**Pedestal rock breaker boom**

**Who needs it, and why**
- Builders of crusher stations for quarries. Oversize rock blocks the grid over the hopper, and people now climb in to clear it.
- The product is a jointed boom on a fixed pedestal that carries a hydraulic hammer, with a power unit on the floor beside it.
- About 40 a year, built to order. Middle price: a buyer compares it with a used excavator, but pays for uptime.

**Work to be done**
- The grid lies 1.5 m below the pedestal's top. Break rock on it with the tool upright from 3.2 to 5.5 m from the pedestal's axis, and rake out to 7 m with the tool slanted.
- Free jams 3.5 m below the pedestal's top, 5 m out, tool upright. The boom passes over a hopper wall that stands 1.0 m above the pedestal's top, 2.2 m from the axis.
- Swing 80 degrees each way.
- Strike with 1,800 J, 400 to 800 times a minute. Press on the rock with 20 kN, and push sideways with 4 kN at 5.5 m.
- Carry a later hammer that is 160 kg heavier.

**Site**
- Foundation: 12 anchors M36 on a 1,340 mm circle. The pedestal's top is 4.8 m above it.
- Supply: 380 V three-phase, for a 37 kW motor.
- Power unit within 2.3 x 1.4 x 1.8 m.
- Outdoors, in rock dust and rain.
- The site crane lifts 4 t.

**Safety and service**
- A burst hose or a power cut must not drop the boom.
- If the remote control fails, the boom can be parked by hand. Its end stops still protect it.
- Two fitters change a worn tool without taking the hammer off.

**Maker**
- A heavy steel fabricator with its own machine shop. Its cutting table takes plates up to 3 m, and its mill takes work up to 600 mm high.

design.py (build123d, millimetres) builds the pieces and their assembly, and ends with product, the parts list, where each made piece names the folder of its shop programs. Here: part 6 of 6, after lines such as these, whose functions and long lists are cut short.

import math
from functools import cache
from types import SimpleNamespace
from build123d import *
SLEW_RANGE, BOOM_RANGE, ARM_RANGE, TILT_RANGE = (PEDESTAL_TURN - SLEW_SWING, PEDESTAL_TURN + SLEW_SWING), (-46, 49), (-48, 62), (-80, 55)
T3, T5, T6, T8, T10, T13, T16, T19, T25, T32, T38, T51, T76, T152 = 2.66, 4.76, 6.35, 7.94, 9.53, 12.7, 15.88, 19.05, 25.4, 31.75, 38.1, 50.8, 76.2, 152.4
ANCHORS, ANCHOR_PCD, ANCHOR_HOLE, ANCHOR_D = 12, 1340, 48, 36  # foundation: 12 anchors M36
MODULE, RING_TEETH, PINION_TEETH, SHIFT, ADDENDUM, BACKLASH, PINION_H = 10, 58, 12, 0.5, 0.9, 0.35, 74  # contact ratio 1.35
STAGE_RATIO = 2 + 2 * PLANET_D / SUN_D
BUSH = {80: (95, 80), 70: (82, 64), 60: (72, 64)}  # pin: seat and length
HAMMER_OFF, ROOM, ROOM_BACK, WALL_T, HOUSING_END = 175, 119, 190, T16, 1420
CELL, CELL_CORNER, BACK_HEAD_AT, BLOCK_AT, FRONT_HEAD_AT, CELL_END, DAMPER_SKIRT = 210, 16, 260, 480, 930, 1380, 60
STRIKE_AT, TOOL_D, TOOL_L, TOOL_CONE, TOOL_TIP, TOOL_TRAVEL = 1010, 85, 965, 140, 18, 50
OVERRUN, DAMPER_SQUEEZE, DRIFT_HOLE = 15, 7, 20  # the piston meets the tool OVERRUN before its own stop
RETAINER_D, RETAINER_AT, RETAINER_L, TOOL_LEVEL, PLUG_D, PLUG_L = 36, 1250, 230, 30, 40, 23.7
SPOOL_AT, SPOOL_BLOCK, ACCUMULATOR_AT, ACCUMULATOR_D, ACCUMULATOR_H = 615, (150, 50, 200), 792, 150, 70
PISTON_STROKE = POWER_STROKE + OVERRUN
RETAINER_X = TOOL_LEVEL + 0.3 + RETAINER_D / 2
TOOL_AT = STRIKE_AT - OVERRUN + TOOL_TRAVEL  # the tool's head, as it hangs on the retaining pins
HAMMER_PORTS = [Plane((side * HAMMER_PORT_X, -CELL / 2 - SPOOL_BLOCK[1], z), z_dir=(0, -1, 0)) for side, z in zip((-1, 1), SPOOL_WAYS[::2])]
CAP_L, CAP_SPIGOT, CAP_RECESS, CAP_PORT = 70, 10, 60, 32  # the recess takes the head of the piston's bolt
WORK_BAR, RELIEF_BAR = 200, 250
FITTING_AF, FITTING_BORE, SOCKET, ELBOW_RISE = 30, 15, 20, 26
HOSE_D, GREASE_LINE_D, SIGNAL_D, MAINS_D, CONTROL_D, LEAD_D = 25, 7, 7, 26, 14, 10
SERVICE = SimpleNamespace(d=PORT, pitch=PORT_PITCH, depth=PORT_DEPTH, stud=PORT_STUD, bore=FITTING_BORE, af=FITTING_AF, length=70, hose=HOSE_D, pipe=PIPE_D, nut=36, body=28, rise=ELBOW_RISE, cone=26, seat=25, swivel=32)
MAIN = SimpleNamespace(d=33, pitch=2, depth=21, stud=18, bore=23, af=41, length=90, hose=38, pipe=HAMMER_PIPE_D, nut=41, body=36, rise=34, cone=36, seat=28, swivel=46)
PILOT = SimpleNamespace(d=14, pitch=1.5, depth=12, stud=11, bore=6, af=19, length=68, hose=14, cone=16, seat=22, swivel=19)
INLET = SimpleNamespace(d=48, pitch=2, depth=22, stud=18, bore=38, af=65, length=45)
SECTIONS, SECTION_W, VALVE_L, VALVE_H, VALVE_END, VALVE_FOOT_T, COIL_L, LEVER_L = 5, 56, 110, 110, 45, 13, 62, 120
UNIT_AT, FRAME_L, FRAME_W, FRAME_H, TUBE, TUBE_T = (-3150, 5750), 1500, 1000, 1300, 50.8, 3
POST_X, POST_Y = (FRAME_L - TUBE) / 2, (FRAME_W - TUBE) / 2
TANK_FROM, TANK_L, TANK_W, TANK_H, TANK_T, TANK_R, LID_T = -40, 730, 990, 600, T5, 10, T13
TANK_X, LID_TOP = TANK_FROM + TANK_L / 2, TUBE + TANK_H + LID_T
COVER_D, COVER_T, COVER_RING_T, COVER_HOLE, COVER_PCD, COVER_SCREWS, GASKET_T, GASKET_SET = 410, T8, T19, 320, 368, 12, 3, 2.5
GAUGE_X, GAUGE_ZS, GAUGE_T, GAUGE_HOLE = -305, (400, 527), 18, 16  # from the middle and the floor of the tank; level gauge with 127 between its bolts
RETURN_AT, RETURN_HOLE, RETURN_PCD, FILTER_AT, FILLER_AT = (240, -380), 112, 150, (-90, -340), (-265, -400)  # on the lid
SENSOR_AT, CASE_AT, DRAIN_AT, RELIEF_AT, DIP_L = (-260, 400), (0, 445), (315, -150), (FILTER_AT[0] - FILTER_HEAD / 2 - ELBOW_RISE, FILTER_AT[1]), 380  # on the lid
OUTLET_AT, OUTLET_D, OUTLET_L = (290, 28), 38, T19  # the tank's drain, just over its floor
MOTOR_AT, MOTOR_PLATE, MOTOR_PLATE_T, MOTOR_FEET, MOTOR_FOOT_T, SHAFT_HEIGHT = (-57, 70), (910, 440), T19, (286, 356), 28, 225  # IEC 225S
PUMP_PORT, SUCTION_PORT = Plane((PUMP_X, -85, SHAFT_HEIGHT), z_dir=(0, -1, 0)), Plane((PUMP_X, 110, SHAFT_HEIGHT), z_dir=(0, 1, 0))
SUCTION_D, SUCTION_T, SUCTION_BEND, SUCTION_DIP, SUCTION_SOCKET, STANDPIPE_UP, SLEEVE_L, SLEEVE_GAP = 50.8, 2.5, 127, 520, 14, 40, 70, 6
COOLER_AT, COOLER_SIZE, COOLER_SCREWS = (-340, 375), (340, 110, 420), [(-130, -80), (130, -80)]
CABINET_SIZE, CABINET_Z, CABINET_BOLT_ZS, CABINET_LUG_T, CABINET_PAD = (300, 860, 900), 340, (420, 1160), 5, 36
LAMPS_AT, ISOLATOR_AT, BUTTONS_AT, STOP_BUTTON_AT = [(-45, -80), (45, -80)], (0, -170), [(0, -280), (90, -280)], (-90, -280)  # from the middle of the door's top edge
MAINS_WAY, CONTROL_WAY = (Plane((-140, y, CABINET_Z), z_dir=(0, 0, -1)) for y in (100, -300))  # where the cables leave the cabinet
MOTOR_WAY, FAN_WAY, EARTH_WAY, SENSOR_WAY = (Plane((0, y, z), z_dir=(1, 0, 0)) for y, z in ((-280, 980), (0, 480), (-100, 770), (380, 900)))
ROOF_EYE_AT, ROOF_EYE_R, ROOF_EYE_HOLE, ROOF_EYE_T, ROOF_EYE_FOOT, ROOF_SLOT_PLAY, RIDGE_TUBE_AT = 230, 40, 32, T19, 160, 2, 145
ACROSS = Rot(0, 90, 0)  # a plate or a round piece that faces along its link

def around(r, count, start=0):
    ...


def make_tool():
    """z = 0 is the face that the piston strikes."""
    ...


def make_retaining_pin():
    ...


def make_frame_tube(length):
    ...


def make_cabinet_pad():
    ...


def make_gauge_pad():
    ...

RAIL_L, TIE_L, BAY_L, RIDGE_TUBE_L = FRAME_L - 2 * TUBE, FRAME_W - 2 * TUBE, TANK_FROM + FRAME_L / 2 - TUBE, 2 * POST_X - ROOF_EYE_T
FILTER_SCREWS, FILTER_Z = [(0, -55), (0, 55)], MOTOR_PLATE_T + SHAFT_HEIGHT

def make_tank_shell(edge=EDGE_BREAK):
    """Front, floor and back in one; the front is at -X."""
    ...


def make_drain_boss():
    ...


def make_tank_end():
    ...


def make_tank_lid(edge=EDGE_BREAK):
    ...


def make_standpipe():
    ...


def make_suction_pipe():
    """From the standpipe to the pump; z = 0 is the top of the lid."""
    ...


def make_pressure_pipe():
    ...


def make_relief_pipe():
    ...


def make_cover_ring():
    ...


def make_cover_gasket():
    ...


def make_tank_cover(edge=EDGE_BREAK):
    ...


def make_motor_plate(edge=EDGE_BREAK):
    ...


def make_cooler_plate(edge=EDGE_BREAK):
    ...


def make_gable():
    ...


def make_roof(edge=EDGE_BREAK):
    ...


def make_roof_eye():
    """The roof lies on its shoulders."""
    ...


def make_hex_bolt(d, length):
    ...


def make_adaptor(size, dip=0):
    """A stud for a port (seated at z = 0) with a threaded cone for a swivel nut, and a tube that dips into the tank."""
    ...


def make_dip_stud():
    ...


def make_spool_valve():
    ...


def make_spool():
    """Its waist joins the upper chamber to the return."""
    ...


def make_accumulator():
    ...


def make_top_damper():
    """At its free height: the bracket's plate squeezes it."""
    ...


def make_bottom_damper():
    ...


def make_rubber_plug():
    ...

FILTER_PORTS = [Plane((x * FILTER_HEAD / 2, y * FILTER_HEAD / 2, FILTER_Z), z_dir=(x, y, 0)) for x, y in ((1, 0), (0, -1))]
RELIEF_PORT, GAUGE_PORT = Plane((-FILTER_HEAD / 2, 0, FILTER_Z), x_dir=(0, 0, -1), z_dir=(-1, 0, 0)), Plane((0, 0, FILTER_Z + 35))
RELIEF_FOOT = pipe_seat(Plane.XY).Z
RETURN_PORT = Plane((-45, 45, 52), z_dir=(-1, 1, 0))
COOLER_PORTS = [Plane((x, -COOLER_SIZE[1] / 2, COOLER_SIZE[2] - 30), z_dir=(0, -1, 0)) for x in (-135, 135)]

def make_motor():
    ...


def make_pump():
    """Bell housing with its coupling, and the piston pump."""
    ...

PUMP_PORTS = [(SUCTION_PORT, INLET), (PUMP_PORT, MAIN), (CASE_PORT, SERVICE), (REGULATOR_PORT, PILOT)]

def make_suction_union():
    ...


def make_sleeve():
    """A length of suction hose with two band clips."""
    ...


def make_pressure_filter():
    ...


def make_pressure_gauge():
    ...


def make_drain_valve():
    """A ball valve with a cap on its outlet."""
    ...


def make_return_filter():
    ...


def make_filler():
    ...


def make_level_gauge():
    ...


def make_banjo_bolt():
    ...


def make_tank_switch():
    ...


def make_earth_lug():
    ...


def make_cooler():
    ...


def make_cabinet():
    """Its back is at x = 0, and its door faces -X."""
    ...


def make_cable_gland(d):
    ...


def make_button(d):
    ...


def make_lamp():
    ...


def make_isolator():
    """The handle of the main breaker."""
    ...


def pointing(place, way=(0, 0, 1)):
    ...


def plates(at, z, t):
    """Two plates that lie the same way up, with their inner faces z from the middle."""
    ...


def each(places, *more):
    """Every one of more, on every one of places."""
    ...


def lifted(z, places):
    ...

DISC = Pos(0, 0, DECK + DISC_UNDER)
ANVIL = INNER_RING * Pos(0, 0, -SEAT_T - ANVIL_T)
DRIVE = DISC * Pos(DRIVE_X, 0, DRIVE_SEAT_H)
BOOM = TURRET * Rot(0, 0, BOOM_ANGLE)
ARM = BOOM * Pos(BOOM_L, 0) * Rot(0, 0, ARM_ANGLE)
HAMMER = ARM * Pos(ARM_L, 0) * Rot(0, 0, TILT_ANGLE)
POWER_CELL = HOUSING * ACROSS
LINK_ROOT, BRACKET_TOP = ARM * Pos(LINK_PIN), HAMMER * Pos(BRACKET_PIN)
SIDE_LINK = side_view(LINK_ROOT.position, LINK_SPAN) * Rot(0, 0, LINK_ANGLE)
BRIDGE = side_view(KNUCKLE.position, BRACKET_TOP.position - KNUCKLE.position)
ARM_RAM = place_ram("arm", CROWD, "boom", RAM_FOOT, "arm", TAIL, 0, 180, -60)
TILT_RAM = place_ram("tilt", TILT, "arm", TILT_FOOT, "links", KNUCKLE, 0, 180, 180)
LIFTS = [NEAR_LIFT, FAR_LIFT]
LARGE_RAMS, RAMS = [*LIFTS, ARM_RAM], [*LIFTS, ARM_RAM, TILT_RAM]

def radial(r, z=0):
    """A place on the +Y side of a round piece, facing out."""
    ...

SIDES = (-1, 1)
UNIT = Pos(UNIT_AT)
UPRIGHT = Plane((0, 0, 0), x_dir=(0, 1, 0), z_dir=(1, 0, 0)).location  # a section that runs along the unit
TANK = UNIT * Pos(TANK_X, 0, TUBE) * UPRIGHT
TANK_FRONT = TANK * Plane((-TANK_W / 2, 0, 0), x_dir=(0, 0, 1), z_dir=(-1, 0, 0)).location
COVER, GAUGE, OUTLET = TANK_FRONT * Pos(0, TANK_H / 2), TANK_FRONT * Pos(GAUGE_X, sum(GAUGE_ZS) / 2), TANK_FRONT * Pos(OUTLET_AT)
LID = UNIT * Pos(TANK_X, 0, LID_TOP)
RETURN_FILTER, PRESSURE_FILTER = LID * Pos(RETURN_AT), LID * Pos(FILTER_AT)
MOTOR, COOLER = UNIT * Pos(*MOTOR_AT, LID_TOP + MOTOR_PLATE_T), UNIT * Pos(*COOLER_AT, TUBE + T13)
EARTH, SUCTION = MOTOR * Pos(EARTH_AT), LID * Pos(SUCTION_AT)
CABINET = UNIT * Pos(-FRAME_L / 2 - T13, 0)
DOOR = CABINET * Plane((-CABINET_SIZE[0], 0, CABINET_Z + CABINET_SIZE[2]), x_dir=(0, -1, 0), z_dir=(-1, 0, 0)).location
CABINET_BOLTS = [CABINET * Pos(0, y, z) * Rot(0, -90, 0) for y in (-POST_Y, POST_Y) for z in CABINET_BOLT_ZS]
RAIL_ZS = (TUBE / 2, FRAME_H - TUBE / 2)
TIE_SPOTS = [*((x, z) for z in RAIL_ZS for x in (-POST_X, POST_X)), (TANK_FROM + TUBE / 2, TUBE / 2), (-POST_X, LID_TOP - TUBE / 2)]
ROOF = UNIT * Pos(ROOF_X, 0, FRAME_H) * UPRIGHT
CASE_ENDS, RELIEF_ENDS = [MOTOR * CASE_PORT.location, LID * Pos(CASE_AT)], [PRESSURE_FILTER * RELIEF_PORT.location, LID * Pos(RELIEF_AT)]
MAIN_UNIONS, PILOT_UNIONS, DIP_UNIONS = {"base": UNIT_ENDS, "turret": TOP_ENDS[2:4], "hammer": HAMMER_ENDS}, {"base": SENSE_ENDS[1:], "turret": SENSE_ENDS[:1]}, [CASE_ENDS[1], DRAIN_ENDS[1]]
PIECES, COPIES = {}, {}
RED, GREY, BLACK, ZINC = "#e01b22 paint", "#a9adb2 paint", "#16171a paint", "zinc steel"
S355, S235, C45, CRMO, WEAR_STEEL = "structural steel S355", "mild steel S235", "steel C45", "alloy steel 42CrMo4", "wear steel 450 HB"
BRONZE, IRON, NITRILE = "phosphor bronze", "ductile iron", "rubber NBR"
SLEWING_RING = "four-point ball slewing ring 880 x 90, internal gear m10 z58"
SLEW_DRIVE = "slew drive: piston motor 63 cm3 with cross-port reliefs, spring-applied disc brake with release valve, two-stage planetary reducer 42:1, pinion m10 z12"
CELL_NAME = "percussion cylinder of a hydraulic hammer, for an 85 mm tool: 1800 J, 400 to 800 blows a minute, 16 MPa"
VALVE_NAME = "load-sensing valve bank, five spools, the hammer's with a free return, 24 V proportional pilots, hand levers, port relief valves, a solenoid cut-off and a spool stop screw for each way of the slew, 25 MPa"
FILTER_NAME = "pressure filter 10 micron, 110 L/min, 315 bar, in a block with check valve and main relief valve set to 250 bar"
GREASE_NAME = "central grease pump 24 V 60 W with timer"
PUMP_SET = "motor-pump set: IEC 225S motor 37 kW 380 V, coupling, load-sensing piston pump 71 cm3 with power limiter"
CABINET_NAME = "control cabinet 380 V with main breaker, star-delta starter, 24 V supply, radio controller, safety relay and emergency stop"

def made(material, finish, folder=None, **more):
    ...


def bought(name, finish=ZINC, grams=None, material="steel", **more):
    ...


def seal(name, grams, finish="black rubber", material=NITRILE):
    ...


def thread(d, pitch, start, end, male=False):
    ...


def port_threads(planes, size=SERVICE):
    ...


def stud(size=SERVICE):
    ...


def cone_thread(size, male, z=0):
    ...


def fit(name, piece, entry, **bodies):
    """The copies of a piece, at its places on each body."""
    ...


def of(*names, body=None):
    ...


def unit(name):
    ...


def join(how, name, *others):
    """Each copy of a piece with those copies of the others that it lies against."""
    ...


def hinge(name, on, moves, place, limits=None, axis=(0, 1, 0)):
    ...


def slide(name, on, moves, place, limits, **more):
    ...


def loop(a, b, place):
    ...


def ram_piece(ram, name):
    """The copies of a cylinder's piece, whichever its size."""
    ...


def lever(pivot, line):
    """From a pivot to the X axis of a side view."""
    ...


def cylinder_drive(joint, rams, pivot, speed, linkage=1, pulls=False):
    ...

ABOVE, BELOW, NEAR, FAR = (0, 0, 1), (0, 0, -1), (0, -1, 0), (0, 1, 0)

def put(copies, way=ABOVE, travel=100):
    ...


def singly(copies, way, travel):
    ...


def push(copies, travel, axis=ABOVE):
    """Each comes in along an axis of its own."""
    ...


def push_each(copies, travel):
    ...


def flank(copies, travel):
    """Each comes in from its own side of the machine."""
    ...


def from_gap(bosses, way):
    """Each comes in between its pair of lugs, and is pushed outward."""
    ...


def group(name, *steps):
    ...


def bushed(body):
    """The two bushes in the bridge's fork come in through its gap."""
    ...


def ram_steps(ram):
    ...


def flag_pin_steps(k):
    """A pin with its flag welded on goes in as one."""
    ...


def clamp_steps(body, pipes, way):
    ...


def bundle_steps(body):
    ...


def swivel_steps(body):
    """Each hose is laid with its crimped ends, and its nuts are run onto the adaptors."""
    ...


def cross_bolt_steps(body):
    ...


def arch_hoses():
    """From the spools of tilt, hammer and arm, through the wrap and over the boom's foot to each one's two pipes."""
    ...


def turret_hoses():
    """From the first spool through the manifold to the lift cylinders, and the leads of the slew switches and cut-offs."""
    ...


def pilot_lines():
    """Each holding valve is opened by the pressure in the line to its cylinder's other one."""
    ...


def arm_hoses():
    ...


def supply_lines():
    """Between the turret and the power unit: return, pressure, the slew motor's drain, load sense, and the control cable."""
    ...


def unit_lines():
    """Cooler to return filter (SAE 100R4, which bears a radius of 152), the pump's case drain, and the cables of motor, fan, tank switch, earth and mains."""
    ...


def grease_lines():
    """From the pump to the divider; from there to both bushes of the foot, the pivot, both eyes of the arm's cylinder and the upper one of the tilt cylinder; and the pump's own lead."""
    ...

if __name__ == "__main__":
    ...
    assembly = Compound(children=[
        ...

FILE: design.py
        *fit("Spool valve", make_spool_valve(), bought(CELL_NAME, BLACK, 10500, threads=port_threads(HAMMER_PORTS, MAIN)), hammer=[POWER_CELL]),  # Spool valve
        *fit("Spool", make_spool(), bought(CELL_NAME, "steel", 310), hammer=[POWER_CELL]),  # Spool
        *fit("Accumulator", make_accumulator(), bought(CELL_NAME, BLACK, 7000), hammer=[POWER_CELL * Pos(0, -CELL / 2, ACCUMULATOR_AT) * Rot(90, 0, 0)]),  # Accumulator
        *fit("Top damper", make_top_damper(), seal("top damper for the hammer's power cell, polyurethane", 7500, "#c9a227 rubber", "TPU"), hammer=[POWER_CELL]),  # Top damper
        *fit("Bottom damper", make_bottom_damper(), seal("bottom damper for the hammer's power cell, polyurethane", 3200, "#c9a227 rubber", "TPU"), hammer=[POWER_CELL]),  # Bottom damper
        *fit("Tool", make_tool(), made(CRMO, "blackened steel"), tool=lifted(TOOL_AT, [POWER_CELL])),  # Tool
        *fit("Retaining pin", make_retaining_pin(), made(CRMO, "steel"), hammer=each([POWER_CELL], *(Pos(side * RETAINER_X, 0) * radial(0.1 - ROOM, RETAINER_AT) for side in SIDES))),  # Retaining pin
        *fit("Rubber plug", make_rubber_plug(), seal("barbed rubber plug for a 40 hole", 40), hammer=each([POWER_CELL], *(Pos(side * RETAINER_X, 0) * radial(ROOM + WALL_T, RETAINER_AT) for side in SIDES))),  # Rubber plug

        *fit("Frame post", make_frame_tube(FRAME_H), made(S235, RED), base=each([UNIT], *((x, y) for x in (POST_X, -POST_X) for y in (-POST_Y, POST_Y)))),  # Frame post
        *fit("Cabinet pad", make_cabinet_pad(), made(S235, RED), base=lifted(-T13, CABINET_BOLTS)),  # Cabinet pad
        *fit("Frame rail", make_frame_tube(RAIL_L), made(S235, RED), base=[UNIT * Pos(-RAIL_L / 2, y, z) * ACROSS for z in RAIL_ZS for y in (-POST_Y, POST_Y)]),  # Frame rail
        *fit("Frame tie", make_frame_tube(TIE_L), made(S235, RED), base=[UNIT * Pos(x, 0) * radial(-TIE_L / 2, z) for x, z in TIE_SPOTS]),  # Frame tie
        *fit("Bay rail", make_frame_tube(BAY_L), made(S235, RED), base=[UNIT * Pos(TANK_FROM - BAY_L, y, z) * ACROSS for y, z in ((COOLER_AT[1] - 90, TUBE / 2), (-POST_Y, LID_TOP - TUBE / 2))]),  # Bay rail
        *fit("Tank shell", make_tank_shell(), made(S235, RED), base=[TANK]),  # Tank shell
        *fit("Tank end", make_tank_end(), made(S235, RED), base=plates(TANK, TANK_L / 2 - TANK_T, TANK_T)),  # Tank end
        *fit("Tank lid", make_tank_lid(), made(S235, RED), base=lifted(-LID_T, [LID])),  # Tank lid
        *fit("Suction pipe", make_suction_pipe(), made(S235, BLACK), base=[SUCTION]),  # Suction pipe
        *fit("Standpipe", make_standpipe(), made(S235, RED), base=lifted(-SUCTION_DIP, [SUCTION])),  # Standpipe
        *fit("Suction sleeve", make_sleeve(), bought("hose connector 2 in with a band clip at each end", "black rubber", 150, NITRILE, flexible=True), base=lifted(STANDPIPE_UP + SLEEVE_GAP / 2, [SUCTION])),  # Suction sleeve
        *fit("Cover ring", make_cover_ring(), made(S235, RED), base=[COVER]),  # Cover ring
        *fit("Cover gasket", make_cover_gasket(), made(NITRILE, "black rubber"), base=lifted(COVER_RING_T, [COVER])),  # Cover gasket
        *fit("Tank cover", make_tank_cover(), made(S235, "#8f8a45 paint"), base=lifted(COVER_RING_T + GASKET_SET, [COVER])),  # Tank cover
        *fit("Gauge pad", make_gauge_pad(), made(S235, RED), base=[GAUGE]),  # Gauge pad
        *fit("Drain boss", make_drain_boss(), made(S235, RED), base=[OUTLET]),  # Drain boss
        *fit("Drain valve", make_drain_valve(), bought("oil drain ball valve M22x1.5 with cap", "brass", 260, "brass", threads=stud()), base=lifted(OUTLET_L, [OUTLET])),  # Drain valve
        *fit("Level gauge", make_level_gauge(), bought("oil level gauge 127 with thermometer and sealing rings", "black plastic", 120, "PA6"), base=lifted(T13, [GAUGE])),  # Level gauge
        *fit("Banjo bolt", make_banjo_bolt(), bought("banjo bolt M10x30 with sealing washer", ZINC, 27, threads=[thread(10, 1.5, (0, 0, -GAUGE_T), (0, 0, -GAUGE_T - 12), True)]), base=each([TANK_FRONT], *((GAUGE_X, z, T13 + GAUGE_T) for z in GAUGE_ZS))),  # Banjo bolt
        *fit("Cover screw", make_hex_bolt(10, 25), bought("ISO4017 M10x25"), base=each(lifted(COVER_RING_T + GASKET_SET + COVER_T, [COVER]), *around(COVER_PCD / 2, COVER_SCREWS))),  # Cover screw
        *fit("Motor plate", make_motor_plate(), made(S235, RED), base=lifted(-MOTOR_PLATE_T, [MOTOR])),  # Motor plate
        *fit("Motor", make_motor(), bought(PUMP_SET, "#23272e paint", 290000, "cast iron"), base=[MOTOR]),  # Motor
        *fit("Pump", make_pump(), bought(PUMP_SET, BLACK, 62000, "cast iron", threads=[one for port, size in PUMP_PORTS for one in port_threads([port], size)]), base=[MOTOR]),  # Pump
        *fit("Suction union", make_suction_union(), bought("stud union M48x2 to tube 2 in, cutting ring", ZINC, 720, threads=stud(INLET)), base=each([MOTOR], SUCTION_PORT)),  # Suction union
        *fit("Dip union", make_adaptor(SERVICE, DIP_L), bought("tank adaptor M22x1.5 with dip tube, to 24 degree cone M26x1.5", ZINC, 330, threads=stud() + cone_thread(SERVICE, True)), base=DIP_UNIONS),  # Dip union
        *fit("Dip stud", make_dip_stud(), bought("tank union M22x1.5 with dip tube, to tube 7/8 in, cutting ring", ZINC, 440, threads=stud()), base=RELIEF_ENDS[1:]),  # Dip stud
        *fit("Relief pipe", make_relief_pipe(), made(S235, BLACK), base=lifted(RELIEF_FOOT, RELIEF_ENDS[1:])),  # Relief pipe
        *fit("Pressure pipe", make_pressure_pipe(), made(S235, BLACK), base=[LID]),  # Pressure pipe
        *fit("Tank switch", make_tank_switch(), bought("oil level and temperature switch 24 V, M22x1.5", ZINC, 350, threads=stud()), base=[LID * Pos(SENSOR_AT)]),  # Tank switch
        *fit("Earth lug", make_earth_lug(), bought("ring terminal 16 mm2, M8", "copper", 13, "copper"), base=[EARTH]),  # Earth lug
        *fit("Earth screw", make_hex_bolt(8, 16), bought("ISO4017 M8x16"), base=lifted(2, [EARTH])),  # Earth screw
        *fit("Motor bolt", make_hex_bolt(16, 45), bought("ISO4017 M16x45"), base=each(lifted(MOTOR_FOOT_T, [MOTOR]), *GridLocations(*MOTOR_FEET, 2, 2))),  # Motor bolt
        *fit("Pressure filter", make_pressure_filter(), bought(FILTER_NAME, BLACK, 8500, threads=port_threads(FILTER_PORTS, MAIN) + port_threads([RELIEF_PORT]) + port_threads([GAUGE_PORT], PILOT)), base=[PRESSURE_FILTER]),  # Pressure filter
        *fit("Pressure gauge", make_pressure_gauge(), bought("pressure gauge 63, 0 to 400 bar, glycerine-filled, M14x1.5", "steel", 210, threads=stud(PILOT)), base=each([PRESSURE_FILTER], GAUGE_PORT)),  # Pressure gauge
        *fit("Return filter", make_return_filter(), bought("tank-top return filter 25 micron, 160 L/min, with flange gasket", "aluminium", 3200, "aluminium", threads=port_threads([RETURN_PORT], MAIN)), base=[RETURN_FILTER]),  # Return filter
        *fit("Filler", make_filler(), bought("filler breather M22x1.5", "black plastic", 150, "PA6", threads=stud()), base=[LID * Pos(FILLER_AT)]),  # Filler
        *fit("Cooler plate", make_cooler_plate(), made(S235, RED), base=lifted(-T13, [COOLER])),  # Cooler plate
        *fit("Cooler", make_cooler(), bought("air-blast oil cooler 10 kW with fan 380 V 180 W", BLACK, 17000, "aluminium", threads=port_threads(COOLER_PORTS, MAIN)), base=[COOLER]),  # Cooler
        *fit("Filter screw", make_hex_bolt(10, 25), bought("ISO4017 M10x25"), base=lifted(VALVE_FOOT_T, each([PRESSURE_FILTER], *FILTER_SCREWS) + each([RETURN_FILTER], *around(RETURN_PCD / 2, 4)) + each([COOLER], *COOLER_SCREWS))),  # Filter screw
        *fit("Cabinet", make_cabinet(), bought(CABINET_NAME, "#b9bcbd paint", 62000), base=[CABINET]),  # Cabinet
        *fit("Signal lamp", make_lamp(), bought(CABINET_NAME, "#7a2420 plastic", 25, "PC"), base=each([DOOR], *LAMPS_AT)),  # Signal lamp
        *fit("Isolator handle", make_isolator(), bought(CABINET_NAME, "black plastic", 90, "PA6"), base=each([DOOR], ISOLATOR_AT)),  # Isolator handle
        *fit("Push button", make_button(24), bought(CABINET_NAME, "green plastic", 45, "PA6"), base=each([DOOR], *BUTTONS_AT)),  # Push button
        *fit("Stop button", make_button(40), bought(CABINET_NAME, "red plastic", 70, "PA6"), base=each([DOOR], STOP_BUTTON_AT)),  # Stop button
        *fit("Large cable gland", make_cable_gland(MAINS_D), bought(CABINET_NAME, "black plastic", 40, "PA6"), base=each([CABINET], MAINS_WAY, MOTOR_WAY)),  # Large cable gland
        *fit("Small cable gland", make_cable_gland(CONTROL_D), bought(CABINET_NAME, "black plastic", 18, "PA6"), base=each([CABINET], CONTROL_WAY)),  # Small cable gland
        *fit("Lead gland", make_cable_gland(LEAD_D), bought(CABINET_NAME, "black plastic", 12, "PA6"), base=each([CABINET], FAN_WAY, EARTH_WAY, SENSOR_WAY)),  # Lead gland
        *fit("Cabinet bolt", make_hex_bolt(10, 16), bought("ISO4017 M10x16"), base=lifted(CABINET_LUG_T, CABINET_BOLTS)),  # Cabinet bolt
        *fit("Gable", make_gable(), made(S235, RED), base=[UNIT * Pos(side * (POST_X + (ROOF_EYE_T + T5) / 2), 0, FRAME_H) * UPRIGHT for side in SIDES]),  # Gable
        *fit("Ridge tube", make_frame_tube(RIDGE_TUBE_L), made(S235, RED), base=[UNIT * Pos(-RIDGE_TUBE_L / 2, 0, FRAME_H + RIDGE_TUBE_AT) * ACROSS]),  # Ridge tube
        *fit("Roof", make_roof(), made(S235, RED), base=[ROOF]),  # Roof
        *fit("Roof eye", make_roof_eye(), made(S235, RED), base=[UNIT * Pos(x, 0, FRAME_H) * UPRIGHT for x in (-POST_X, POST_X)]),  # Roof eye
    ])

    boom_back, arm_back, down_hammer, unit_front = pointing(BOOM, FAR), pointing(ARM, FAR), pointing(POWER_CELL), pointing(UNIT, NEAR)
    tool_tip = tuple((POWER_CELL * Pos(0, 0, TOOL_AT + TOOL_L)).position)
    boom_sides, arm_flanges = ("Boom rear side", "Boom front side"), ("Arm outer flange", "Arm tail plate", "Arm inner flange", "Arm tip wrap")
    boom_flanges, boom_baffles = ("Boom rear top", "Boom front top", "Boom rear bottom", "Boom front bottom"), ("Rear baffle", "Lug baffle", "Front baffle", "Boom end plate")
    walls = ("Housing side", "Housing back", "Housing front")
    pipes = ("Near boom pipe", "Near hammer pipe", "Far boom pipe", "Far hammer pipe", "Knee pipe", "Arm pipe", "Large ram pipe", "Tilt head pipe", "Tilt cap pipe",
             "Supply pipe", "Return pipe", "Slew pipe", "Pressure pipe", "Relief pipe")
    line_ends = ("Pipe union", "Hose elbow", "Hammer union", "Hammer elbow", "Stop valve")
    ram_barrels, ram_eyes = ("Lift barrel", "Arm barrel", "Tilt barrel"), ("Large eye", "Small eye")
    ram_caps, ram_heads = ("Large cap", "Wide cap", "Small cap"), ("Large head", "Wide head", "Small head")
    # The crown's own welds are made before it is faced; afterwards its shell is welded to the column, and the top plate gets only a sealing bead
    welds = [("Column shell", "Column shell", "Foot plate"), ("Crown shell", "Crown shell", "Crown", "Column shell", "Top gusset"), ("Gusset", "Column shell", "Foot plate", "Crown shell", "Crown"),
             ("Top plate", "Top plate", "Top gusset", "Crown", "Hose saddle", "Hose pad"), ("Hose pad", "Column shell"), ("Base drum", "Base flange", "Ring seat"), ("Anvil", "Ring seat", "Base flange"),
             ("Turret disc", "Drive seat", "Slew stop", "Cheek stub", "Rib stub", "Lift lug"), ("Cheek stub", "Rib stub", "Lift boss", "Apron"), ("Cheek rib", "Rib stub", "Hose arm"),
             ("Cheek", "Cheek stub", "Cheek boss", "Cheek rib", "Apron", "Shelf arm", "Hose arm"), ("Lift lug", "Lift boss"), ("Shelf", "Shelf arm"),
             ("Splice strip", "Backing angle", *boom_flanges), ("Foot strip", "Boom rear side", *boom_flanges), ("Arm strip", "Arm side", *arm_flanges), ("Boom end plate", *boom_flanges),
             ("Boom rear side", "Boom front side", "Foot boss", "Knee boss"), *((side, "Splice bar", "Backing angle", *boom_baffles, *boom_flanges) for side in boom_sides),
             ("Boom rear bottom", "Boom front bottom", "Boom rear top"), ("Boom rear top", "Boom front top", "Lug baffle", "Boom lug", "Sling lug", "Triple pad"), ("Twin pad", "Boom front top"),
             ("Foot collar", "Foot boss", "Boom rear side"), ("Foot wing", "Boom rear top", "Boom rear bottom", "Foot collar"), ("Fork plate", "Boom front side", "Boom front top", "Boom front bottom", "Fork boss"), ("Large lug boss", "Boom lug", "Tail ear"),
             ("Arm side", "Upper baffle", "Lower baffle", "Pivot boss", "Long boss", *arm_flanges), ("Arm tail plate", "Arm outer flange", "Arm inner flange", "Tail ear"), ("Arm tip wrap", "Arm outer flange", "Arm inner flange"),
             ("Arm outer flange", "Tilt lug", "Single pad"), ("Tilt lug", "Small lug boss"), ("Link boss", "Side link"), ("Bracket boss", "Bracket cheek"), ("Bridge bar", "Bridge web", "Short boss", "Long boss"), ("Mount plate", "Bracket cheek"),
             ("Flag pin 70", "Flag", "Grey flag"), ("Flag pin 60", "Flag"), *((eye, *ram_caps, "Lift rod", "Arm rod", "Tilt rod") for eye in ram_eyes),
             *((barrel, *ram_caps, *ram_heads) for barrel in ram_barrels),
             ("Housing side", "Housing back", "Housing front"), *((wall, "Housing flange", "Housing rim", "Housing nose", "Wear plate") for wall in walls),
             ("Frame post", "Frame rail", "Frame tie", "Bay rail", "Cabinet pad"), ("Frame tie", "Bay rail", "Motor plate", "Gable"), ("Tank shell", "Frame rail", "Tank end", "Tank lid", "Cover ring", "Gauge pad", "Drain boss"), ("Tank lid", "Tank end", "Motor plate", "Standpipe"), ("Bay rail", "Tank end"),
             ("Cooler plate", "Frame rail", "Bay rail"), ("Roof", "Gable"), ("Roof eye", "Frame tie", "Gable", "Ridge tube", "Roof")]
    seats = ("Foot boss", "Pivot boss", "Long boss", "Short boss", *ram_eyes)
    presses = [*((f"{piece} {pin}", *seats) for piece in ("Bush", "Dust seal") for pin in BUSH), ("Large wiper", "Large gland", "Wide gland"), ("Small wiper", "Small gland"), ("Rubber plug", "Housing front"),
               ("Access plug", "Turret disc"), ("Grommet", "Cheek"), ("Outer ring", "Loading plug", "Ring seal")]
    clamps = [*((clamp, *pipes) for clamp in ("Triple clamp", "Twin clamp", "Single clamp", "Feed clamp")), *((band, *ram_barrels, *pipes) for band in ("Large pipe band", "Wide pipe band", "Small pipe band")),
              ("Suction sleeve", "Standpipe", "Suction pipe")]
    crimps = [*((fitting, *pipes) for fitting in ("Pipe stud", "Main stud", "Dip stud", "Pipe banjo", *line_ends)), ("Suction union", "Suction pipe")]

    def web(k):
        """One side of the boom with its splice bar and backing angles."""
        inward = (FAR, NEAR)[k]
        return group(f"boom web {k + 1}", of("Boom rear side")[k:k + 1], put(of("Boom front side")[k:k + 1], inward), put(of("Splice bar")[k:k + 1] + of("Backing angle")[4 * k:4 * k + 4], inward))

    product = {
        "name": "Pedestal rock breaker boom",
        "yearly": 40,
        "part_of": "crusher station",
        "stands": False,
        "mounted": ["Foot plate-1", *of("Anchor")],
        "digs": ["Tool-1"],
        "pieces": PIECES,
        "bodies": {body: [copy for copy, it in COPIES.items() if it.body == body] for body in dict.fromkeys(it.body for it in COPIES.values())},
        # Every screw in a tapped hole is set with medium threadlocker, and every stud and hollow screw comes with its sealing ring; neither is listed
        "joins": [one for how, rows in (("weld", welds), ("press", presses), ("clamp", clamps), ("crimp", crimps)) for row in rows for one in join(how, *row)]
                 + [["Frame tie-5", rail, "weld"] for rail in of("Frame rail")[:2]],  # the tie under the tank butts on the lower rails

        "joints": [
            hinge("slew", "base", "turret", DISC, SLEW_RANGE, ABOVE),
            hinge("boom", "turret", "boom", BOOM, BOOM_RANGE),
            hinge("arm", "boom", "arm", ARM, ARM_RANGE),
            hinge("tilt", "arm", "hammer", HAMMER, TILT_RANGE),
            hinge("side links", "arm", "links", SIDE_LINK),
            hinge("bridge", "links", "bridge", BRIDGE),
            *(hinge(body, "turret", body, DRIVE, axis=ABOVE) for body in ("pinion", "carrier", "rotor")),
            *(hinge(f"{ram.name} swing", ram.on, ram.barrel, ram.foot) for ram in RAMS),
            *(slide(f"{ram.name} stroke", ram.barrel, ram.rod, ram.piston, (-ram.out, ram.kind.stroke - ram.out)) for ram in RAMS),
            slide("blow", "hammer", "striker", POWER_CELL * Pos(0, 0, STRIKE_AT), (-PISTON_STROKE, 0)),
            slide("tool", "hammer", "tool", POWER_CELL * Pos(0, 0, RETAINER_AT), (-TOOL_TRAVEL, 0), holds_by="load", after={"blow": -PISTON_STROKE}),
        ],
        "loops": [loop("bridge", "hammer", BRACKET_TOP), *(loop(ram.rod, ram.to, ram.tip) for ram in RAMS)],
        "stops": [
            *({"joint": "slew", "at": at, "between": ["Slew stop-1", buffer]} for at, buffer in zip(SLEW_RANGE[::-1], of("Slew buffer"))),
            *({"joint": f"{ram.name} stroke", "at": at - ram.out, "between": ram_piece(ram, " piston") + ram_piece(ram, end)} for ram in RAMS for at, end in ((0, " cap"), (ram.kind.stroke, " gland"))),
            *({"joint": "blow", "at": at, "between": ["Hammer piston-1", stop]} for at, stop in ((-PISTON_STROKE, "Seal carrier-1"), (0, "Cylinder block-1"))),
            *({"joint": "tool", "at": at, "between": ["Tool-1", stop]} for at, stop in ((-TOOL_TRAVEL, "Thrust ring-1"), (0, "Retaining pin-1"))),
        ],
        "couples": [
            {"follows": "pinion", "drive": "slew", "ratio": -RING_TEETH / PINION_TEETH, "between": ["Pinion shaft-1", "Inner ring-1"]},
            {"follows": "carrier", "drive": "pinion", "ratio": STAGE_RATIO, "between": ["First carrier-1", "Planet-1"], "unit": True},
            {"follows": "rotor", "drive": "carrier", "ratio": STAGE_RATIO, "between": ["Slew rotor-1", "Planet-4"], "unit": True},
        ],
        # Slew: 63 cm3 at 150 bar (relief 175) through 42.25 x 58 / 12, less friction
        # Over the ranges the boom's push is 113 to 193 kNm, the tilt's 18 to 48 (their pull is 53 and 59% of it), and the arm's pull 41 to 75
        # The cylinders have no brakes: a counterbalance valve on each port locks their oil, also if a hose bursts
        "drives": [
            {"joint": "slew", "by": ["Slew motor-1", "Slew rotor-1"], "rated": 25000, "peak": 29000, "speed": 18, "brake": True},
            cylinder_drive("boom", LIFTS, BOOM, 8),
            cylinder_drive("arm", [ARM_RAM], ARM, 12, pulls=True),
            cylinder_drive("tilt", [TILT_RAM], SIDE_LINK, 20, lever(HAMMER, BRIDGE) / lever(SIDE_LINK, BRIDGE)),
            {"joint": "blow", "by": ["Cylinder block-1", "Hammer piston-1"], "rated": 20000, "peak": 22600, "speed": 11800},  # 1800 J: 26 kg over the POWER_STROKE, down to the seated tool
        ],
        "tools": [{"on": "Tool-1", "at": tool_tip, "payload_kg": 160}],
        # Rails
        #   380 V three-phase, 70 A, from the site: the mains cable to the cabinet's 100 A main breaker; starter and overload relay to the pump motor, and a small breaker to the cooler's fan.
        #   Earth comes with the mains to the cabinet's bar, and goes on in the cables of motor and fan, in the control cable to the turret, and by a lead of its own to the frame.
        #   24 V, 10 A, fused, through the safety relay: the control cable feeds the five pilot modules (0.6 A each) and, on from the valve bank, the grease pump (2.5 A).
        #   The tank switch is wired to the controller, which stops the motor on low or hot oil. The radio transmitter that the operator carries is left out
        #   Each slew switch takes 24 V from the valve bank, and answers through the control cable: over the lobe it drops the pilot of that direction, and its cut-off solenoid (0.8 A).
        #   The cut-off unloads that port's load sense, so the section's compensator shuts off the oil whether pilot or hand lever holds the spool, and the motor's reliefs stop the turret within 7 degrees.
        #   A broken lead does the same; if a switch sticks, the buffer takes both the boom's energy and the drive's push.
        #   The emergency stop drops the motor's contactor and the 24 V of the pilots: the spools centre, the holding valves shut and the slew brake sets.
        #   Oil, 105 L/min up to 180 bar and less up to 250: tank, suction pipe, pump, pressure filter with check valve, main relief and gauge, valve bank; back through cooler and return filter.
        #   The spools feed lift (through the manifold), tilt, hammer, arm and slew; the hammer's oil returns past its spool, against about 9 bar. A load-sense hose sets the pump; pump, slew motor and main relief drain to the tank.
        # The four supply hoses and the control cable are clamped side by side on the turret, on the top plate and twice on the column; their loop keeps a radius of about 350 between the slew switches and 320 at the buffers, and beyond it they lie still
        # The other hoses and lines are held at their ends, and bow between them; all points are fixed to the links
        "cables": arch_hoses() + turret_hoses() + pilot_lines() + arm_hoses() + supply_lines() + unit_lines() + grease_lines(),
        "order": [
            group("pedestal head", of("Crown"), *singly(of("Crown shell"), BELOW, 100), put(of("Gusset")[ANCHORS:], BELOW, 500)),
            {"put": of("Foot plate")}, *singly(of("Column shell"), ABOVE, 100), put(of("Gusset")[:ANCHORS], ABOVE, 5000), put(["@pedestal head"]), *push(of("Top gusset"), 50, (1, 0, 0)), *singly(of("Top plate"), ABOVE, 100),
            put(of("Hose saddle")), *push(of("Hose pad"), 50), *push_each(of("Anchor"), 150),

            group("ring base", of("Base flange"), put(of("Base drum")), put(of("Ring seat"), ABOVE, 200), {"put": of("Anvil"), "path": [tuple(pointing(ANVIL, (-30, 0, 0))), (0, 0, -250)]},
                  *push(of("Slew buffer"), 20), *push(of("Buffer screw"), 155)),
            put(["@ring base"]), *push_each(of("Base washer"), 20), *push_each(of("Base bolt"), 105), put(unit(SLEWING_RING)), *push(of("Inner ring screw"), 130), *bundle_steps("base"),
            group("turret foot", of("Turret disc"), put(of("Drive seat")), put(of("Cheek stub", "Lift lug"), ABOVE, 300), *from_gap(of("Lift boss"), ABOVE), *flank(of("Rib stub"), 200), put(of("Slew stop"), BELOW)),
            group("turret", ["@turret foot"], put(of("Cheek")), *flank(of("Cheek boss"), 60), *flank(of("Cheek rib"), 200),
                  put(of("Apron"), ABOVE, 800), put(of("Shelf arm"), (1, 0, 0)), put(of("Shelf")), put(of("Hose arm"), FAR, 200),
                  {"put": of("Lift manifold"), "path": [(50, 0, 0), (0, 0, 800)]}, put(unit(SLEW_DRIVE), ABOVE, 900), *push(of("Drive screw"), 800), put(unit(VALVE_NAME)), put(unit(GREASE_NAME), NEAR, 200), *push(of("Valve screw"), 40),
                  *push(of("Port elbow", "Pipe banjo", "Port union", "Main union", "Main stud", "Pilot union", body="turret"), 30), *push(of("Hollow screw", body="turret"), 70), *swivel_steps("turret"),
                  *({"put": [pipe], "path": [(0, SOCKET + 3, 0), (0, 0, 500)]} for pipe in of("Slew pipe")), put(of("Supply pipe", "Return pipe"), FAR, 500), {"put": of("Feed clamp")[:1], "path": [(-70, 0, 0), (0, 0, -80), (0, 700, 0)]},
                  put(of("Feed clamp")[1:]), put(of("Feed clamp screw")), *push(of("Hammer union", body="turret"), 30), *bundle_steps("turret"), put(of("Grommet"), NEAR)),
            put(["@turret"], ABOVE, 350), *push_each(of("Ring washer"), 20), *push_each(of("Outer ring bolt"), 115), *push(of("Slew switch"), 150), *push(of("Access plug", "Grease nipple", body="turret"), 30),

            web(0), web(1),
            group("boom", ["@boom web 2"], put(of(*boom_baffles, "Splice strip", "Foot strip"), NEAR, 300), put(of("Foot boss", "Knee boss"), NEAR, 500), put(["@boom web 1"], NEAR, 200), *flank(of("Fork plate"), 100), *singly(of(*boom_flanges), NEAR, 450),
                  *flank(of("Foot collar"), 150), *flank(of("Foot wing"), 150), *flank(of("Fork boss"), 60), put(of("Boom lug", "Sling lug"), boom_back, 300), *from_gap(of("Large lug boss", body="boom"), boom_back), *push(of("Triple pad", "Twin pad"), 50),
                  *bushed("boom"), *clamp_steps("boom", of(*pipes[:5]), boom_back), *push(of(*line_ends, body="boom"), 30), *push(of("Grease divider"), 50), *push(of("Divider screw"), 60)),
            put(["@boom"], ABOVE, 400), put(of("Shim 80", body="boom"), ABOVE, 250), put(of("Foot pin"), NEAR, 700), *push(of("Grey keeper"), 20, (1, 0, 0)), *push(of("Keeper screw", body="turret"), 35),

            *(step for ram in RAMS for step in ram_steps(ram)),
            *(put([f"@{ram.name} cylinder"], (-1, 0, 0), 600) for ram in LIFTS), *flag_pin_steps(0), *flag_pin_steps(1), put(of("Knee pin"), NEAR, 650), *push(of("Knee collar"), 60), *cross_bolt_steps("boom"),

            group("arm", of("Arm side")[1:], put(of("Upper baffle", "Lower baffle", "Arm strip", "Pivot boss") + of("Long boss", body="arm"), NEAR, 300), put(of("Arm side")[:1], NEAR, 100), *singly(of(*arm_flanges), NEAR, 300),
                  put(of("Tail ear"), pointing(ARM, (-1, 0, 0)), 300), put(of("Tilt lug"), arm_back, 200), *from_gap(of("Large lug boss", "Small lug boss", body="arm"), arm_back), *push(of("Single pad"), 50),
                  *bushed("arm"), *clamp_steps("arm", of("Arm pipe"), arm_back), *push(of(*line_ends, body="arm"), 30), *swivel_steps("arm")),
            put(["@arm"], pointing(BOOM, (1, 0, 0)), 400), put(of("Shim 80", body="arm"), boom_back, 200), put(of("Pivot pin"), NEAR, 450), *push(of("Keeper"), 40, (1, 0, 0)), *push(of("Keeper screw", body="boom"), 50),
            put(["@arm cylinder"], pointing(ARM_RAM.foot, FAR), 300), *flag_pin_steps(2), *flag_pin_steps(3), put(["@tilt cylinder"], arm_back, 300), *flag_pin_steps(4),

            group("bracket", of("Mount plate"), put(of("Bracket cheek"), -down_hammer), *flank(of("Bracket boss"), 70)),
            group("housing", of("Housing flange"), *singly(of(*walls), down_hammer, 1300), put(of("Housing rim"), down_hammer, 200), put(of("Wear plate"), down_hammer, 150), put(of("Housing nose"), down_hammer),
                  *(put(copies, -down_hammer, 1300) for copies in (of("Bottom damper"), unit(CELL_NAME), of("Top damper"), ["@bracket"])), *push(of("Hammer washer"), 10), *push(of("Hammer bolt"), 100), *push_each(of("Hammer nut"), 40),
                  put(of("Tool"), down_hammer, 450), *push(of("Retaining pin"), 280), *push(of("Rubber plug"), 40), *push(of("Main union", "Grease nipple", body="hammer"), 100), *swivel_steps("hammer")),
            group("bridge", of("Bridge web"), *flank(of("Bridge bar"), 50), put(of("Short boss"), pointing(BRIDGE, (-1, 0, 0))), put(of("Long boss", body="bridge"), pointing(BRIDGE, (1, 0, 0))), *bushed("bridge")),
            *(group(f"side link {k + 1}", of("Side link")[k:k + 1], put(of("Link boss")[k::2], (NEAR, FAR)[k])) for k in range(2)),
            put(["@bridge"], pointing(SIDE_LINK, (1, 0, 0)), 200), put(["@housing"], down_hammer, 300), *flank(of("Shim 60")[:2] + of("Shim 60")[6:], 30), put(of("Shim 60")[2:6], down_hammer * -1, 150),
            put(["@side link 1"], NEAR), put(["@side link 2"], FAR), put(of("Link pin"), NEAR, 420), *cross_bolt_steps("links"), *cross_bolt_steps("hammer"),

            group("tank", of("Tank shell"), put(of("Tank end"), ABOVE, 650), put(of("Tank lid")), put(of("Standpipe"), ABOVE, SUCTION_DIP + 20), *push(of("Cover ring", "Gauge pad", "Drain boss"), 40)),
            group("pump set", unit(PUMP_SET), *push(of("Suction union") + of("Main stud")[:1], 30)),
            group("pressure filter", of("Pressure filter"), *push(of("Main stud")[1:2], 30)),
            group("power unit", of("Frame rail")[:1], *singly(of("Frame post")[::2] + of("Frame tie")[:2] + of("Frame tie")[4:5] + of("Bay rail")[:1] + of("Frame rail")[1:2] + of("Frame post")[1::2] + of("Frame tie")[5:], ABOVE, FRAME_H),
                  *(put(copies, ABOVE, FRAME_H) for copies in (of("Cooler plate"), ["@tank"], of("Bay rail")[1:], of("Motor plate"), of("Frame rail")[2:], of("Frame tie")[2:4], of("Roof eye"), of("Ridge tube"), of("Gable"), of("Roof"))), *push(of("Cabinet pad"), 30),
                  put(of("Cooler"), -unit_front, 400), put(of("Suction sleeve"), ABOVE, SLEEVE_L), put(of("Suction pipe"), ABOVE, SLEEVE_L),
                  put(["@pump set"], unit_front, 1000), *push_each(of("Motor bolt"), 50), put(of("Pressure pipe"), unit_front, 500), {"put": ["@pressure filter"], "path": [(-SOCKET - 3, 0, 0), tuple(unit_front * 300)]}, put(of("Filler"), ABOVE, 30),
                  {"put": of("Return filter"), "path": [(0, 0, 300), tuple(unit_front * 400)]}, *push_each(of("Filter screw"), 30), *push_each(of("Port union", "Main union", "Pilot union", "Pressure gauge", "Drain valve", body="base"), 30),
                  *push_each(of("Dip union", "Dip stud", "Tank switch"), DIP_L + 10), put(of("Relief pipe")), put(of("Pipe banjo", body="base")), *push(of("Hollow screw", body="base"), 70), *swivel_steps("base"),
                  *(step for name in ("Cover gasket", "Tank cover", "Cover screw", "Level gauge", "Banjo bolt", "Earth lug", "Earth screw") for step in push(of(name), 40)),
                  put(unit(CABINET_NAME), pointing(UNIT, (-1, 0, 0)), 400), *push(of("Cabinet bolt"), 400)),
            put(["@power unit"]),
        ],
        "show": [
            {"move": {"boom": 28, "arm": -8, "tilt": 10}, "seconds": 1.2},
            {"move": {"slew": -35, "boom": 20, "arm": 25, "tilt": -32}, "seconds": 1.4},
            {"move": {"boom": 6, "arm": 22, "tilt": -16, "blow": -PISTON_STROKE, "tool": -TOOL_TRAVEL}, "seconds": 0.8},
            *({"move": {"blow": at, "tool": -TOOL_TRAVEL if at else OVERRUN - TOOL_TRAVEL}, "seconds": 0.12} for at in (0, -PISTON_STROKE) * 4),
            {"move": {"boom": 22, "arm": -30, "tilt": -5, "slew": 30, "blow": 0, "tool": 0}, "seconds": 1.5},
            {"move": {"boom": 0, "arm": 0, "tilt": 0, "slew": 0}, "seconds": 1},
        ],
        "spec": {
            "grams": 7400000,
            "volts": 380,
            "watts": 37000,
            "mates": [["Foot plate-1", f"PCD {ANCHOR_PCD}"]],
            "loads": [{"on": "Tool-1", "newtons": 20000, "way": tuple(-down_hammer), "at": tool_tip}, *({"in": barrel, "bar": RELIEF_BAR} for barrel in of(*ram_barrels))],
            "flows": [{"of": "oil", "bar": 200, "in": tuple(ram.cap_port.position - pointing(ram.cap_port) * 6), "out": tuple((ram.axis * Pos(0, 0, CAP_L + 40)).position), "bore": 12} for ram in RAMS],
        },
    }
